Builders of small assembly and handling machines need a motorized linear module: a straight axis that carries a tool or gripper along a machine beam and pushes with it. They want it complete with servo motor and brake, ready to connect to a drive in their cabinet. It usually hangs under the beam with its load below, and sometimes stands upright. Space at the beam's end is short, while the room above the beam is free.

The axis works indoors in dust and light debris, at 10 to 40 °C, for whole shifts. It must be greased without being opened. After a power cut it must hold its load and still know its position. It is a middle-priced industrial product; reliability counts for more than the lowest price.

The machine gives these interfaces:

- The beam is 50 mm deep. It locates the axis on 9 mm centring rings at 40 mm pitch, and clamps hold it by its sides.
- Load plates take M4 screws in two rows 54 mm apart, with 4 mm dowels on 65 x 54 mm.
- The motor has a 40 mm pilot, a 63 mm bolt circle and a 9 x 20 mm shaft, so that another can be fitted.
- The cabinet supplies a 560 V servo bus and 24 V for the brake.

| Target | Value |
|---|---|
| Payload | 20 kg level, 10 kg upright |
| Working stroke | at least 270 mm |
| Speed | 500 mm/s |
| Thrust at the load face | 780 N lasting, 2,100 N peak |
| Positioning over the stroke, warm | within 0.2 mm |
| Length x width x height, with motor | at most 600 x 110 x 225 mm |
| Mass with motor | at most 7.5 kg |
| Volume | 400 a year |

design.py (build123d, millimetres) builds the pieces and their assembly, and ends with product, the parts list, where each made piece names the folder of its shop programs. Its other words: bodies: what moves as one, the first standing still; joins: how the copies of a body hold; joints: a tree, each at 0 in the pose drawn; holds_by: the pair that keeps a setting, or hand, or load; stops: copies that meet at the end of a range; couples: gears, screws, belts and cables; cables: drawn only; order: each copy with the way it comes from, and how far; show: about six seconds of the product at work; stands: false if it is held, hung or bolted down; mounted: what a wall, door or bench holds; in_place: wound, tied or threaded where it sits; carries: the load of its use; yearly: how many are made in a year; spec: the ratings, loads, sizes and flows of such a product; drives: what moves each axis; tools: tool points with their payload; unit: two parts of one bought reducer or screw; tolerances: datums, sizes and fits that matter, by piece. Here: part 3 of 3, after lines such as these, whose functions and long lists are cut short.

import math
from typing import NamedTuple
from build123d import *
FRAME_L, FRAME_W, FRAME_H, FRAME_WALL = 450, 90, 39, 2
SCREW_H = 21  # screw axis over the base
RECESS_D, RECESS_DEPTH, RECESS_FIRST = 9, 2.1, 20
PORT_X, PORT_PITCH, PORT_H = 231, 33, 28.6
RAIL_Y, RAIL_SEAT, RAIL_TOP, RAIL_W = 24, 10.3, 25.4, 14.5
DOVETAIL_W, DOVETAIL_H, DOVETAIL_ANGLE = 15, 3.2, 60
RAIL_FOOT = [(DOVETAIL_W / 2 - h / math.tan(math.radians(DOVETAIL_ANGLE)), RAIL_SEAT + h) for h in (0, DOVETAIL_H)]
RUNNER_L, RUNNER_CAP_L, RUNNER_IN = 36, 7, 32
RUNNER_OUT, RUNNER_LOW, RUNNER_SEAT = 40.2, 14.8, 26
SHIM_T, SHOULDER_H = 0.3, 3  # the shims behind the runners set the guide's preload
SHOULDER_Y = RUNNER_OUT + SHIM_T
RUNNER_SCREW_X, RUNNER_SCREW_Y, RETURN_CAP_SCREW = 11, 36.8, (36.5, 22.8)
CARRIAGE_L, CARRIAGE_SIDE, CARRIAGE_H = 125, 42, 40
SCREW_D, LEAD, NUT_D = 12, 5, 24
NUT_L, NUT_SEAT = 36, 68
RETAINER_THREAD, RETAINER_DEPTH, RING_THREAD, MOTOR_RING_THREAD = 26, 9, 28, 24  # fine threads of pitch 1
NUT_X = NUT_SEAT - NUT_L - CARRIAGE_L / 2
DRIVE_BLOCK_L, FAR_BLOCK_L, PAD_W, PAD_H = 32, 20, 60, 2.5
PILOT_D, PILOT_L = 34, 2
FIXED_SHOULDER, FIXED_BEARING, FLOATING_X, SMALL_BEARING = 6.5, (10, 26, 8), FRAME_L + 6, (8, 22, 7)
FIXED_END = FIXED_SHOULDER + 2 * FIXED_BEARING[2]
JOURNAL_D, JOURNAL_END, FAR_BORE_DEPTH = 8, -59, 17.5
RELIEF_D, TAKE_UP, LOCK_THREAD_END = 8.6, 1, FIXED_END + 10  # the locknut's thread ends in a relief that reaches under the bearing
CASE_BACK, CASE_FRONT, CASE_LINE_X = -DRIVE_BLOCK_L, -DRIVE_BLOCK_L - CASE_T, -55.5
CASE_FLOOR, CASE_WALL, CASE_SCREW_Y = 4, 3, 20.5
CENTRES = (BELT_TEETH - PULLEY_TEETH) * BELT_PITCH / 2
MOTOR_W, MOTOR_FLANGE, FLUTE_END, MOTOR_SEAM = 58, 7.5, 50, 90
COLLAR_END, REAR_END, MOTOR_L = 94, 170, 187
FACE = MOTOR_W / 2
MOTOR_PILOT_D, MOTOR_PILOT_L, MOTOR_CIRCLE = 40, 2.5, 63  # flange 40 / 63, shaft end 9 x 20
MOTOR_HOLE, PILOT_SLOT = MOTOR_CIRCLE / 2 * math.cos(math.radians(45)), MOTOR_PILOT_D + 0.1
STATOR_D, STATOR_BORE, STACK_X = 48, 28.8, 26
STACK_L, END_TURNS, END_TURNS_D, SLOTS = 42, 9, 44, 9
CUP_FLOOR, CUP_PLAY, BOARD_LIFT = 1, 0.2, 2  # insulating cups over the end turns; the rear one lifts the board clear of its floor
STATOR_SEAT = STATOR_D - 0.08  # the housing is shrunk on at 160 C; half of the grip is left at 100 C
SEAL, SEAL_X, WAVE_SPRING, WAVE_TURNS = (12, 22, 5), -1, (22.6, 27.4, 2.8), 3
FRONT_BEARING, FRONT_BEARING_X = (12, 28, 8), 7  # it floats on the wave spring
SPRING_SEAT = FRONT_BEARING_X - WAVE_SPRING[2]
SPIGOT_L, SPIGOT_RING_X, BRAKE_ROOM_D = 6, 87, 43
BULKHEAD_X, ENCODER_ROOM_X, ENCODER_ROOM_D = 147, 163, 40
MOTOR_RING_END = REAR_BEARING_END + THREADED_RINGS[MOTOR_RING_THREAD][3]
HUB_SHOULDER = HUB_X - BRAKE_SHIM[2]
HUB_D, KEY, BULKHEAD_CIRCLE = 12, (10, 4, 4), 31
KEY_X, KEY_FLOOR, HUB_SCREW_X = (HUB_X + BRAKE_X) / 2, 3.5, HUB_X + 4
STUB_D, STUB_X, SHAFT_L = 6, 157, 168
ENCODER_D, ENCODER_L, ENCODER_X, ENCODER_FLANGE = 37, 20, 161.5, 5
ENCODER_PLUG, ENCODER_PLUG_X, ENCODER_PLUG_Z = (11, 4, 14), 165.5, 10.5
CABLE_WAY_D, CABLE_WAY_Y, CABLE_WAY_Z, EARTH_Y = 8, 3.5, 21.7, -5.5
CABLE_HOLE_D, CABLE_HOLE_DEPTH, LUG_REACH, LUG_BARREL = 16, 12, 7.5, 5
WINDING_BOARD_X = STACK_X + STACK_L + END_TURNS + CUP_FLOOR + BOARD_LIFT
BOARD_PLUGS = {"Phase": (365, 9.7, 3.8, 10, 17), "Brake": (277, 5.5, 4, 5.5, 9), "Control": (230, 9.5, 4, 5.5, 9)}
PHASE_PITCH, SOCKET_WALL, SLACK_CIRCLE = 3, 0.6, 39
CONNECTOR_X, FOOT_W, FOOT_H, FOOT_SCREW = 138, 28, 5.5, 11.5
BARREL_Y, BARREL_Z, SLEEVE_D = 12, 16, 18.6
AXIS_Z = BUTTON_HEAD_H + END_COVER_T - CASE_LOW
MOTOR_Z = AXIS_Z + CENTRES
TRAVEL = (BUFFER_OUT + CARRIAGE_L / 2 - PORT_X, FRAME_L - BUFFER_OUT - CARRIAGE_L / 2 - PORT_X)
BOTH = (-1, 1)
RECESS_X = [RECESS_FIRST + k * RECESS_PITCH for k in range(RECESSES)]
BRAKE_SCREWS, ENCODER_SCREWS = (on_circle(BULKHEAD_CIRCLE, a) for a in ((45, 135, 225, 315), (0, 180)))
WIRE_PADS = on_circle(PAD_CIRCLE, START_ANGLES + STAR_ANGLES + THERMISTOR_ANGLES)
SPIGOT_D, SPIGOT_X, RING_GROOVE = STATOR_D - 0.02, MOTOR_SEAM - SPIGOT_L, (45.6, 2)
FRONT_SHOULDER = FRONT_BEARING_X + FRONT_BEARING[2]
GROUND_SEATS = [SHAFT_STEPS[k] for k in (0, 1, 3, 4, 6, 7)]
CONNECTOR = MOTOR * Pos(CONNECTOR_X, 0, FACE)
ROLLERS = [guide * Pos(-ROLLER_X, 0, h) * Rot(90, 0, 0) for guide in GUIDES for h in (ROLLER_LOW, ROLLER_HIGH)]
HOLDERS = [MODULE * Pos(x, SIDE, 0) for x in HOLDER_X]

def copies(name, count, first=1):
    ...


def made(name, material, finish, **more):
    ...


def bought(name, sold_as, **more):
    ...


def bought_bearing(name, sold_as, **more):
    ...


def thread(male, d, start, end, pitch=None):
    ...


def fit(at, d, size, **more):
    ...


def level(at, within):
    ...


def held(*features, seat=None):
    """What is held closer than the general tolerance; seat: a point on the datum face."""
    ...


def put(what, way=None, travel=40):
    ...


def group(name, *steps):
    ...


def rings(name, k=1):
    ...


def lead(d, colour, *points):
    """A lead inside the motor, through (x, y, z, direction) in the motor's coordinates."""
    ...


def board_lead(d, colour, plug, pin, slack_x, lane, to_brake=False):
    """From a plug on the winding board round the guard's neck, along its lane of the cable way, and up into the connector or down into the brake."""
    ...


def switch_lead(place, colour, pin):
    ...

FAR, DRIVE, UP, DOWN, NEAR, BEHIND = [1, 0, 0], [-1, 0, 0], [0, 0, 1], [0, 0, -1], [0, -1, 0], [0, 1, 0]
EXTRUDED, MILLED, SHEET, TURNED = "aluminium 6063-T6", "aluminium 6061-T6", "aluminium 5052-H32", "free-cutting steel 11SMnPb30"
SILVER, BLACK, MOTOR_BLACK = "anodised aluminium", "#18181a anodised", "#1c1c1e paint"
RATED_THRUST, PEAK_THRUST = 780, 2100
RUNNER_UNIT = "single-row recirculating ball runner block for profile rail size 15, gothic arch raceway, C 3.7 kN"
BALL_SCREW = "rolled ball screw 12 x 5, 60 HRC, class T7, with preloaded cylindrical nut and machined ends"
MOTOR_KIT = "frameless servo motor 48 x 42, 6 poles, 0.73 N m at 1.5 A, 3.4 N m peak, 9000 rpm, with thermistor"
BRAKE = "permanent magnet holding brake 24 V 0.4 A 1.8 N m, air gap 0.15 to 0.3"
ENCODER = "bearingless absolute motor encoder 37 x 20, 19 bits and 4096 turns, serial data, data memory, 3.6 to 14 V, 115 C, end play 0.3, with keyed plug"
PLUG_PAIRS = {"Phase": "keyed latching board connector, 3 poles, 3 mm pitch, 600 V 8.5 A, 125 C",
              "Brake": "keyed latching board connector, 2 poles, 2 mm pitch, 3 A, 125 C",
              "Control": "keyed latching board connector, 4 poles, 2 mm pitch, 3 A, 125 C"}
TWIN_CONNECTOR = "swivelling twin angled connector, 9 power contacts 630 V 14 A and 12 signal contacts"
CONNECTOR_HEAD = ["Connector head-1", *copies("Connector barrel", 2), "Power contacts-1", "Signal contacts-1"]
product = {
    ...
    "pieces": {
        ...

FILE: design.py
        **made("Housing lid", SHEET, SILVER),
        **made("End cover", SHEET, BLACK),
        **made("Pulley", MILLED, "aluminium", set=True),
        **made("Pulley flange", MILLED, "aluminium"),
        **made("Screw bush", "steel C45", "blackened steel"),
        **made("Motor bush", "steel C45", "blackened steel"),
        **made("Nut strip", "mild steel S235", "zinc steel"),
        **made("Tension anchor", "mild steel S235", "zinc steel"),
        **made("Motor housing", EXTRUDED, MOTOR_BLACK),
        **made("Rear housing", EXTRUDED, MOTOR_BLACK, threads=[thread(False, MOTOR_RING_THREAD, [ENCODER_X, 0, 0], [MOTOR_RING_END, 0, 0], 1)]),
        **made("Encoder cap", MILLED, MOTOR_BLACK),
        **made("Cap gasket", "rubber NBR", "black rubber"),
        **made("Motor shaft", "alloy steel 42CrMo4", "steel"),
        **made("Winding board", "FR4", "green"),
        **made("Lead guard", "phenolic laminate", "brown plastic"),
        **made("Winding cup", "phenolic laminate", "brown plastic"),
        **made("Board cup", "phenolic laminate", "brown plastic"),
        **bought("Rail", "profile rail size 15 with dovetail foot, hardened and ground, 448 long", material="bearing steel 100Cr6", finish="steel", grams=710),
        **bought("Runner block", RUNNER_UNIT, material="bearing steel 100Cr6", finish="steel", grams=26,
                 threads=[thread(False, 3, [s * RUNNER_SCREW_X, RUNNER_SCREW_Y, RUNNER_SEAT], [s * RUNNER_SCREW_X, RUNNER_SCREW_Y, RUNNER_SEAT - 5.6]) for s in BOTH]
                 + [thread(False, 2, [s * RUNNER_L / 2, *RETURN_CAP_SCREW], [s * (RUNNER_L / 2 - 4.5), *RETURN_CAP_SCREW]) for s in BOTH]),
        **bought("Return cap", RUNNER_UNIT, material="acetal (POM)", finish="black plastic", grams=1),
        **bought("Ball screw", BALL_SCREW, material="hardened shaft steel", finish="steel", grams=390, threads=[thread(True, 10, [0, 0, TAKE_UP - FIXED_END], [0, 0, -LOCK_THREAD_END], 1)]),
        **bought("Ball nut", BALL_SCREW, material="bearing steel 100Cr6", finish="steel", grams=85),
        **bought_bearing("Fixed bearing", "angular contact ball bearing 7000 B, 10 x 26 x 8, matched pair", material="bearing steel 100Cr6", finish="steel"),
        **bought_bearing("Floating bearing", "BEARING 608"),
        **bought_bearing("Front bearing", "BEARING 6001"),
        **bought_bearing("Rear bearing", "BEARING 608"),
        **bought("Locknut", "self-locking slotted nut M10 x 1", material="steel C45", finish="blackened steel", threads=[thread(False, 10, [0, 0, 0], [0, 0, 8], 1)]),
        **bought("Circlip", "DIN6799 7"),
        **bought("Grease nipple", "drive-in funnel grease nipple with ball check, barbed shank 3", material="brass C360", finish="brass"),
        **bought("Switch magnet", "block magnet 10 x 5 x 3, N42, magnetised across the 5", material="NdFeB", finish="nickel", grams=1.1),
        **bought("Switch plug", "keyed sensor connector, 3 pins, 30 V 1 A, with JST SH lead", material="PBT-GF30", finish="black plastic", grams=0.5),
        **bought("Cover band", "polyurethane flat belt 12 x 0.8, cut 1% short and punched", material="TPU", finish="black rubber", grams=11),
        **bought("Roller pin", "needle roller DIN 5402-3, 3 x 15.8, length h13", material="bearing steel 100Cr6", finish="steel"),
        **bought("Block pin", "ISO2338 4x20"),
        **bought("Runner shim", "precision gauge strip 3 x 36, 0.1 to 0.5 thick in steps of 0.01", material="spring steel", finish="steel"),
        **bought("Brake shim", "shim ring DIN 988 12 x 18, 0.3 to 0.7 thick in steps of 0.05", material="spring steel", finish="steel"),
        **bought("Contact washer", "ribbed contact washer for M3, 3.2 x 5.5 x 0.45", material="spring steel", finish="zinc steel"),
        **bought("Timing belt", "toothed belt HTD 315-3M-15, 3 mm pitch, 15 wide", material="rubber CR", finish="black rubber", grams=13),
        **bought("Stator", MOTOR_KIT, material="electrical steel M270-35A", finish="dark grey steel", grams=230),
        **bought("Winding", MOTOR_KIT, material="copper", finish="copper", grams=170),
        **bought("Rotor", MOTOR_KIT, material="steel C45", finish="nickel", grams=140),
        **bought("Brake magnet", BRAKE, material="steel C45", finish="zinc steel", grams=145, threads=[thread(False, 2.5, [BULKHEAD_X, y, z], [BULKHEAD_X - 6, y, z]) for y, z in BRAKE_SCREWS]),
        **bought("Brake armature", BRAKE, material="steel C45", finish="blackened steel", grams=45, threads=[thread(False, 3, [HUB_SCREW_X, 0, -HUB_D / 2 - 4], [HUB_SCREW_X, 0, -HUB_D / 2])]),
        **bought("Brake key", "parallel key DIN 6885 A 4 x 4 x 10", material="steel C45", finish="steel"),
        **bought("Shaft seal", "radial shaft seal 12 x 22 x 5", material="rubber FKM", finish="black rubber", grams=2),
        **bought("Wave spring", "crest-to-crest wave spring for bore 28, 3 turns, free height 7.2, 50 N at 2.8", material="spring steel", finish="blackened steel", grams=1.3, flexible=True),
        **bought("Encoder", ENCODER, material=MILLED, finish="aluminium", grams=35),
        **bought("Encoder hub", ENCODER, material="stainless steel 303", finish="steel", grams=5),
        **bought("Encoder plug", ENCODER, material="PBT-GF30 V0", finish="white plastic", grams=0.7),
        **{f"{name} {part}": {"bought": sold_as, "material": "PBT-GF30 V0", "finish": "black plastic"} for name, sold_as in PLUG_PAIRS.items() for part in ("socket", "plug")},
        **bought("Earth lug", "crimp ring terminal M3, angled, 0.75 mm2", material="copper", finish="tin"),
        **bought("Housing O-ring", "ORING 45x1.5"),
        **bought("Connector O-ring", "ORING 18x1.5"),
        **bought("Connector foot", TWIN_CONNECTOR, material="zinc", finish=MOTOR_BLACK, grams=22),
        **bought("Connector head", TWIN_CONNECTOR, material="PA6-GF30 V0", finish="#202024 plastic", grams=40),
        **bought("Connector barrel", TWIN_CONNECTOR, material="brass C360", finish="nickel", grams=4),
        **bought("Power contacts", TWIN_CONNECTOR, material="PBT-GF30 V0", finish="orange plastic", grams=2),
        **bought("Signal contacts", TWIN_CONNECTOR, material="PBT-GF30 V0", finish="green plastic", grams=2),
        **bought("Runner screw", "ISO4762 M3x6"),
        **bought("Return cap screw", "ISO4762 M2x10"),
        **bought("Nut locking screw", "ISO4026 M3x5"),
        **bought("Drive block screw", "ISO4762 M4x35"),
        **bought("Far block screw", "ISO4762 M4x25"),
        **bought("Cover screw", "ISO10642 M3x8"),
        **bought("Band clamp screw", "ISO10642 M2x8"),
        **bought("Holder set screw", "ISO4026 M2.5x10", finish="blackened steel"),
        **bought("Housing screw", "ISO4762 M4x12"),
        **bought("End cover screw", "ISO7380 M3x8", finish="zinc steel"),
        **bought("Bush screw", "ISO4762 M2.5x10"),
        **bought("Motor screw", "ISO4762 M4x16", finish="zinc steel"),
        **bought("Tension screw", "ISO4762 M3x12"),
        **bought("Anchor screw", "ISO4762 M3x10"),
        **bought("Tie screw", "ISO4762 M3x60"),
        **bought("Brake screw", "ISO4762 M2.5x16"),
        **bought("Hub set screw", "ISO4026 M3x4"),
        **bought("Encoder screw", "ISO4762 M2.5x10"),
        **bought("Encoder hub screw", "ISO4762 M3x12"),
        **bought("Earth washer", "DIN137 M3"),
        **bought("Earth screw", "ISO4762 M3x6"),
        **bought("Cap screw", "ISO4762 M3x20"),
        **bought("Connector screw", "ISO4762 M2.5x10", finish="blackened steel"),
    },
    "bodies": {
        "frame": ["Frame-1"],
        "carriage": ["Carriage-1", "Ball nut-1", "Nut retainer-1", "Nut locking screw-1", "Switch magnet-1", *copies("Runner block", 4), *copies("Return cap", 8), *copies("Runner screw", 8),
                     *copies("Runner shim", 4), *copies("Return cap screw", 8), *copies("Grease nipple", 6), *copies("Band clamp", 4), *copies("Band clamp screw", 4)],
        "ball screw": ["Ball screw-1", *copies("Fixed bearing inner", 2), "Floating bearing inner-1", "Locknut-1", "Circlip-1", "Pulley-1", *copies("Pulley flange", 2), "Screw bush-1", *copies("Bush screw", 3)],
        "motor rotor": ["Motor shaft-1", "Rotor-1", "Front bearing inner-1", "Rear bearing inner-1", "Brake armature-1", "Brake key-1", "Hub set screw-1", "Brake shim-1", "Circlip-2",
                        "Encoder hub-1", "Encoder hub screw-1", "Pulley-2", *copies("Pulley flange", 2, 3), "Motor bush-1", *copies("Bush screw", 3, 4)],
        **{f"roller {k}": [f"Band roller-{k}"] for k in range(1, 9)},
        "connector head": CONNECTOR_HEAD,
    },
    "joins": [
        *[["Frame-1", rail_copy, "stake"] for rail_copy in copies("Rail", 2)],
        *[[pin_copy, "Frame-1", "press"] for pin_copy in copies("Block pin", 4)],
        *[[shim_copy, "Carriage-1", "glue"] for shim_copy in copies("Runner shim", 4)],
        *[[nipple_copy, "Carriage-1", "press"] for nipple_copy in copies("Grease nipple", 6)],
        *[[plug_copy, "Frame-1", "snap"] for plug_copy in copies("Port plug", 6)],
        ["Switch magnet-1", "Carriage-1", "glue"],
        ["Buffer-1", "Drive block-1", "snap"], ["Buffer-2", "Far block-1", "snap"],  # squeezed through the seat, they swell into its groove
        *[[f"Scraper-{k}", "Drive block-1" if k < 3 else "Far block-1", "glue"] for k in range(1, 5)],
        *[[f"Switch {what}-{k}", f"Switch holder-{k}", "glue"] for k in (1, 2) for what in ("board", "plug")],  # potted; the resin is not drawn
        ["Floating bearing inner-1", "Ball screw-1", "press"],
        *[[f"Pulley-{(k + 1) // 2}", f"Pulley flange-{k}", "stake"] for k in range(1, 5)],
        ["Screw bush-1", "Ball screw-1", "press"], ["Motor bush-1", "Motor shaft-1", "press"],  # slip fits that the cones close; the grip is drawn on the shafts
        ["Stator-1", "Motor housing-1", "press"], ["Shaft seal-1", "Motor housing-1", "press"],
        ["Winding cup-1", "Winding-1", "glue"], ["Board cup-1", "Winding-1", "glue"], ["Winding board-1", "Board cup-1", "glue"],
        *[[f"{name} socket-1", "Winding board-1", "solder"] for name in BOARD_PLUGS],
        ["Rotor-1", "Motor shaft-1", "glue"], ["Front bearing inner-1", "Motor shaft-1", "press"], ["Rear bearing inner-1", "Motor shaft-1", "press"],
        ["Lead guard-1", "Brake magnet-1", "glue"],
    ],
    "joints": [
        {"name": "travel", "type": "slide", "on": "frame", "moves": "carriage", "at": [PORT_X, 0, AXIS_Z], "axis": FAR, "range": list(TRAVEL)},
        {"name": "ball screw", "type": "hinge", "on": "frame", "moves": "ball screw", "at": [-FIXED_SHOULDER - FIXED_BEARING[2], 0, AXIS_Z], "axis": FAR},
        {"name": "motor rotor", "type": "hinge", "on": "frame", "moves": "motor rotor", "at": [CASE_BACK + FRONT_SHOULDER, 0, MOTOR_Z], "axis": FAR},
        *[{"name": f"roller {k}", "type": "hinge", "on": "frame", "moves": f"roller {k}", "at": list(place.position), "axis": BEHIND} for k, place in enumerate(ROLLERS, 1)],
        {"name": "cable outlet", "type": "hinge", "on": "frame", "moves": "connector head", "at": list(CONNECTOR.position), "axis": UP, "range": [-150, 150], "holds_by": ["Connector foot-1", "Connector head-1"]},
    ],
    "stops": [{"joint": "travel", "at": TRAVEL[0], "between": ["Nut retainer-1", "Buffer-1"]}, {"joint": "travel", "at": TRAVEL[1], "between": ["Carriage-1", "Buffer-2"]}],
    "couples": [
        {"follows": "ball screw", "drive": "travel", "ratio": -360 / LEAD, "between": ["Ball screw-1", "Ball nut-1"], "unit": True},
        {"follows": "motor rotor", "drive": "ball screw", "between": ["Pulley-2", "Pulley-1"], "belt": "Timing belt-1"},
        *[{"follows": f"roller {2 * n + k}", "drive": "travel", "between": [f"Band roller-{2 * n + k}", "Carriage-1"], "belt": f"Cover band-{n}"} for n in (1, 2) for k in (0, 4)],
        *[{"follows": f"roller {2 * n + k - 1}", "drive": f"roller {2 * n + k}", "between": copies("Band roller", 2, 2 * n + k - 1), "belt": f"Cover band-{n}"} for n in (1, 2) for k in (0, 4)],
    ],
    # 0.73 N m lasting and a drive limit of 2 N m, through 1:1 and a 5 mm lead at 85%; 6,000 rpm.
    "drives": [{"joint": "travel", "by": ["Stator-1", "Rotor-1"], "rated": RATED_THRUST, "peak": PEAK_THRUST, "speed": 500, "brake": True}],
    "tools": [{"on": "Carriage-1", "at": [PORT_X, 0, AXIS_Z + SCREW_H - CARRIAGE_H], "payload_kg": 20}],
    # Supply rails, all fused in the cabinet with the servo drive, whose stop circuit removes torque and drops the brake:
    #   three phases from a 560 V bus, 1.5 A lasting and 6.8 A peak: power contacts, three 0.5 mm2 leads, phase plug, winding board, sleeved ends of the winding
    #   protective earth: power contacts, 0.75 mm2 lead, lug on the rear housing; on to the stator through the bare seam faces and four tie screws on contact washers
    #   24 V 0.4 A brake output: power contacts, two cores of the control lead, winding board, brake plug and lead, brake magnet
    #   temperature input: power contacts, the other two cores, winding board, thermistor in the winding; 8 mm from all live copper on the board
    #   encoder supply 5 to 12 V 0.15 A, clock and data pairs: signal contacts, six-core cable, encoder plug
    #   24 V 10 mA and one input for each position switch: switch plug, three leads, switch board
    # The encoder keeps the position over all 62 turns without power, so there is no homing run; the drive's travel limits stop the carriage 5 mm short of each buffer.
    # The switches only report two set places, -105 and 100 of the travel, by which the controller notices a jumped or broken belt.
    "cables": [
        *[switch_lead(holder_place, colour, k) for holder_place in HOLDERS for colour, k in (("blue", -1), ("black", 0), ("brown", 1))],
        *[lead(1, "white", (WINDING_BOARD_X - BOARD_LIFT - CUP_FLOOR, y, z, FAR), (WINDING_BOARD_X, y, z, FAR)) for y, z in WIRE_PADS],
        *[board_lead(1.4, colour, "Phase", k * PHASE_PITCH, 105.2 + 1.5 * k, lane) for colour, k, lane in (("brown", -1, (2.5, 20.8)), ("black", 0, (1.7, 22.3)), ("grey", 1, (0.8, 20.9)))],
        board_lead(2.2, "white", "Control", 0, 98.3, (5.4, 20.4)),
        board_lead(1.6, "red", "Brake", 0, 100.5, (3.9, 23.2), to_brake=True),
        lead(2.4, "grey", (REAR_END - 1, 3, ENCODER_PLUG_Z + ENCODER_PLUG[1] / 2, UP), (ENCODER_X - 2, 5, CABLE_WAY_Z, DRIVE), (CONNECTOR_X + 10, 5, CABLE_WAY_Z, DRIVE),
             (CONNECTOR_X + 2, 5, CABLE_WAY_Z + 8, UP), (CONNECTOR_X + 2, 5, FACE + BARREL_Z, UP)),
        lead(1.6, "#9acd32", *[(x, EARTH_Y + LUG_REACH, z, way) for x, z, way in (
            (ENCODER_ROOM_X - LUG_BARREL, CABLE_WAY_Z, DRIVE), (CONNECTOR_X + 9, CABLE_WAY_Z, DRIVE), (CONNECTOR_X + 3, CABLE_WAY_Z + 6, UP), (CONNECTOR_X + 3, FACE + BARREL_Z, UP))]),
    ],

    # All screws and threaded rings go in with medium thread lock, except the earth, tie and tension screws.
    # N m: M4 2.5, M3 and bush screws 1, brake screws 0.6, other M2.5 0.4, M2 and the holders' set screws 0.1, motor bearing ring 3, locknut 6, bearing ring 30,
    #   nut retainer 20, with the locking screw already started in the nut's keyway.
    # Guide: the rails slide into the open seats, both cut in one set-up, and are staked. The size over their raceways is measured (even within 0.01 from end to end), and the shims
    #   are chosen for 0.01 to 0.02 of preload across both ball rows; each runner is pressed on its shim while it is tightened.
    # Bands: with both ends of the frame open, each is drawn through its hollow on a rod, laid round the bare rollers and clamped; its pull holds the guides
    #   until the blocks go over them. Its inner edge is tucked into the cover's groove. A new band is taped to the old one and drawn in by it.
    # End blocks: with its bearings fast, each is centred by the carriage run up to it and tightened, then reamed together with the frame and pinned.
    #   The far buffer and its washer go onto the screw before the bearing, and the carriage presses them home.
    # Brake: its shim is chosen from the measured brake and shaft for a gap of 0.2 +-0.05, and checked on the bare rotor through the guard's feeler hole.
    # Winding board: with its sockets soldered, it is dipped in class F varnish to over their feet; contacts and wire pads stay bare.
    # Connector: it goes on whole, and its head is swivelled to free each flange screw in turn.
    # Motor: the connector's leads are laid in the empty rear housing, the encoder plug through the bulkhead; the board's plugs go on with the housings 30 mm apart, and the slack winds round the guard.
    #   Closed, it is tested at 1.8 kV and for 0.1 ohm at 10 A from flange to earth contact. With the brake open, direct current from U to V and W
    #   then draws the rotor into line, and that angle is written to the encoder's memory through the signal contacts.
    # Pulleys: the cones are oiled and the shaft ends dry. The bush screws, class 12.9, are tightened in turn, so that the aluminium hubs keep their grip at 100 C.
    # Belt: it goes on together with the pulleys. With the motor screws snug, the tension screw draws the motor up to 80 N a span and holds it there;
    #   the motor screws are then tightened with a ball-end key, which leans 10 degrees out of the flutes.
    "order": [
        put("Frame-1"),
        put(copies("Rail", 2), FAR, FRAME_L),
        *[group(f"runner {k}", put(f"Runner block-{k}"), *[put(f"{name}-{2 * k - n}", FAR if (k < 3) == n else DRIVE) for name in ("Return cap", "Return cap screw") for n in (0, 1)]) for k in range(1, 5)],
        group("carriage", put("Carriage-1"), put(copies("Runner shim", 4), UP), *[put(f"@runner {k}", UP) for k in range(1, 5)],
              put(copies("Runner screw", 8), DOWN), put(copies("Grease nipple", 3), BEHIND), put([*copies("Grease nipple", 3, 4), "Switch magnet-1"], NEAR),
              put(["Ball screw-1", "Ball nut-1"], DRIVE, 320), put("Nut retainer-1", DRIVE, 250), put("Nut locking screw-1", DOWN)),
        put("@carriage", FAR, 520),
        *[group(f"guide {k}", put(f"Turning guide-{k}"), put(copies("Band roller", 2, 2 * k - 1), DRIVE if k < 3 else FAR), put(copies("Roller pin", 2, 2 * k - 1), NEAR)) for k in range(1, 5)],
        *[put(f"@guide {k}", DRIVE if k < 3 else FAR) for k in range(1, 5)],
        {"put": copies("Cover band", 2), "in_place": "threaded"}, put(copies("Band clamp", 4), DOWN), put(copies("Band clamp screw", 4), DOWN),
        group("drive block", put("Drive block-1"), put([*copies("Scraper", 2), "Buffer washer-1"], FAR), put("Buffer-1", FAR)),
        put("@drive block", DRIVE, 80), put(rings("Fixed bearing", 1), DRIVE, 60), put(rings("Fixed bearing", 2), DRIVE, 60), put("Locknut-1", DRIVE, 50), put("Bearing ring-1", DRIVE, 50),
        put(copies("Drive block screw", 4), DRIVE), put(copies("Block pin", 2), DRIVE, 50),
        group("far block", put("Far block-1"), put(copies("Scraper", 2, 3), DRIVE)),
        put("Buffer-2", FAR), put("Buffer washer-2", FAR), put(rings("Floating bearing"), FAR), put("Circlip-1", UP), put("@far block", FAR),
        put(copies("Far block screw", 4), FAR), put(copies("Block pin", 2, 3), FAR),
        put("Central cover-1", DOWN), put(copies("Cover screw", 4), DOWN),
        put("Belt housing-1", DRIVE), put(copies("Housing screw", 4), DRIVE, 50),
        group("tensioner", put("Nut strip-1"), put("Tension anchor-1", UP), put("Tension screw-1", UP)),
        put("@tensioner", UP, 80), put(copies("Anchor screw", 2), DRIVE),
        group("brake", put(["Brake magnet-1", "Brake armature-1"]), put("Lead guard-1", DRIVE, 60)),
        group("rotor", put("Motor shaft-1"), put("Rotor-1", FAR, 150), put(rings("Front bearing"), DRIVE), put("Brake shim-1", FAR, 70), put("Brake key-1", UP),
              put("@brake", FAR, 100), put("Hub set screw-1", DOWN), put(rings("Rear bearing"), FAR), put("Circlip-2", UP)),
        group("rear housing", put("Rear housing-1"), put("Housing O-ring-1", DRIVE), put("Connector O-ring-1", UP),
              put(["Connector foot-1", *CONNECTOR_HEAD], UP), put(copies("Connector screw", 4), UP),
              put("Earth lug-1", FAR), put("Earth washer-1", FAR), put("Earth screw-1", FAR),
              put("@rotor", DRIVE, 100), put(copies("Brake screw", 4), FAR), put("Motor bearing ring-1", FAR)),
        group("winding board", put("Winding board-1"), put([f"{name} socket-1" for name in BOARD_PLUGS], FAR)),
        group("stator", put(["Stator-1", "Winding-1"]), put("Winding cup-1", DRIVE), put("Board cup-1", FAR)),
        group("motor", put("Motor housing-1"), put("@stator", FAR, 90), put("@winding board", FAR), put("Wave spring-1", FAR, 100),
              put([f"{name} plug-1" for name in BOARD_PLUGS], FAR), put("@rear housing", FAR, 130),
              put(copies("Contact washer", 4), FAR), put(copies("Tie screw", 4), FAR, 100), put("Shaft seal-1", DRIVE),
              put(["Encoder-1", "Encoder hub-1"], FAR), put("Encoder hub screw-1", FAR), put(copies("Encoder screw", 2), FAR), put("Encoder plug-1", FAR),
              put("Cap gasket-1", FAR), put("Encoder cap-1", FAR), put(copies("Cap screw", 2), FAR)),
        {"put": ["@motor"], "path": [[25, 0, 0], [0, 0, 90]]},
        *[{"put": copies("Motor screw", 2, 2 + s), "path": [[20, 0, 0], [0, s * 40, 0]]} for s in BOTH],
        *[group(f"pulley {k}", put(f"Pulley-{k}"), put(f"Pulley flange-{2 * k - 1}", FAR), put(f"Pulley flange-{2 * k}", DRIVE), put(bush, DRIVE)) for k, bush in ((1, "Screw bush-1"), (2, "Motor bush-1"))],
        group("belt set", put("@pulley 1"), put("@pulley 2", DRIVE), {"put": ["Timing belt-1"], "in_place": "wound"}),
        put("@belt set", DRIVE), put(copies("Bush screw", 6), DRIVE),
        put("End cover-1", DOWN), put(copies("End cover screw", 2), DOWN), put("Housing lid-1", UP, 190), put("End cover-2", UP), put(copies("End cover screw", 2, 3), UP),
        *[step for k in (1, 2) for step in (group(f"switch {k}", put(f"Switch holder-{k}"), put([f"Switch board-{k}", f"Switch plug-{k}"], BEHIND)), put(f"@switch {k}", FAR, 360))],
        put(copies("Holder set screw", 4), NEAR),
        put(copies("Port plug", 3), BEHIND), put(copies("Port plug", 3, 4), NEAR),  # last, as the switch holders slide past the ports
    ],
    "show": [{"move": {"travel": 140}, "seconds": 1.5}, {"move": {"travel": -150}, "seconds": 3}, {"move": {"travel": 0}, "seconds": 1.5}],
    "carries": [{"on": ["Carriage-1"], "newtons": 200}],
    "stands": False,
    "mounted": ["Frame-1"],
    "tolerances": {
        "Frame": held(*[fit([x, 0, 1], RECESS_D, "H7", position=0.04) for x in RECESS_X],
                      *[level([FRAME_L / 2, s * y, h], 0.05) for s in BOTH for y, h in ((RAIL_Y, RAIL_SEAT), (RAIL_Y + (RAIL_FOOT[0][0] + RAIL_FOOT[1][0]) / 2, RAIL_SEAT + DOVETAIL_H / 2))]),
        "Carriage": held(fit([NUT_X + NUT_L / 2, 0, SCREW_H], NUT_D, "H7", ra=0.8),
                         *[level([0, s * y, h], 0.05) for s in BOTH for y, h in ((RUNNER_SCREW_Y, RUNNER_SEAT), (SHOULDER_Y, RUNNER_SEAT - SHOULDER_H / 2))]),
        "Drive block": held(fit([-FIXED_END + 4, 0, SCREW_H], FIXED_BEARING[1], "H7", ra=0.8)),
        "Far block": held(fit([-FAR_BORE_DEPTH / 2, 0, SCREW_H], SMALL_BEARING[1], "H7", ra=0.8)),
        "Belt housing": held(fit([CASE_BACK - CASE_FLOOR / 2, 0, 0], PILOT_D, "H7"), *[level([CASE_BACK - CASE_FLOOR / 2, s * PILOT_SLOT / 2, CENTRES], 0.03) for s in BOTH]),
        "Motor housing": held(fit([STACK_X + STACK_L / 2, 0, 0], STATOR_SEAT, "JS7"), fit([FRONT_BEARING_X + 4, 0, 0], FRONT_BEARING[1], "H6", ra=0.8),
                              fit([SEAL_X + 2, 0, 0], SEAL[1], "H8"), fit([SPIGOT_RING_X, 0, 0], STATOR_D, "H7", position=0.03, ra=0.8),
                              fit([-1, 0, 0], MOTOR_PILOT_D, "js6", position=0.05), level([SPRING_SEAT, 0, WAVE_SPRING[1] / 2], 0.1), seat=[MOTOR_SEAM, 0, 2 - FACE]),
        "Rear housing": held(fit([BULKHEAD_X + 4, 0, 0], SMALL_BEARING[1], "H6", ra=0.8), fit([MOTOR_SEAM - 1, 0, 0], SPIGOT_D, "h7", position=0.03),
                             fit([SPIGOT_RING_X, 0, 0], RING_GROOVE[0], "h9"), fit([ENCODER_X + 0.5, 0, 0], ENCODER_D, "H7", position=0.08),
                             *[level([x, 0, -BULKHEAD_CIRCLE / 2], 0.05) for x in (BULKHEAD_X, ENCODER_X)], seat=[MOTOR_SEAM, 0, 2 - FACE]),
        "Motor shaft": held(*[fit([(start + end) / 2, 0, 0], d, "h6" if start < 0 else "js5", ra=0.4) for d, start, end in GROUND_SEATS],
                            level([FRONT_SHOULDER, 0, 7], 0.1), level([HUB_SHOULDER, 0, HUB_D / 2 + 0.3], 0.05), level([SHAFT_L, 0, 2], 0.05), seat=[BULKHEAD_X, 0, 4.5]),
        "together": [["Frame", "Drive block"], ["Frame", "Far block"]],
    },
    "spec": {
        "grams": 6200,
        "size": [FRAME_L + FAR_BLOCK_L - CASE_FRONT, None, None],
        "rpm": 6000,
        "mates": [["Motor housing-1", f"PCD {MOTOR_CIRCLE}"]],
        "loads": [{"on": "Carriage-1", "newtons": PEAK_THRUST, "way": way} for way in (FAR, DRIVE)],
    },
}
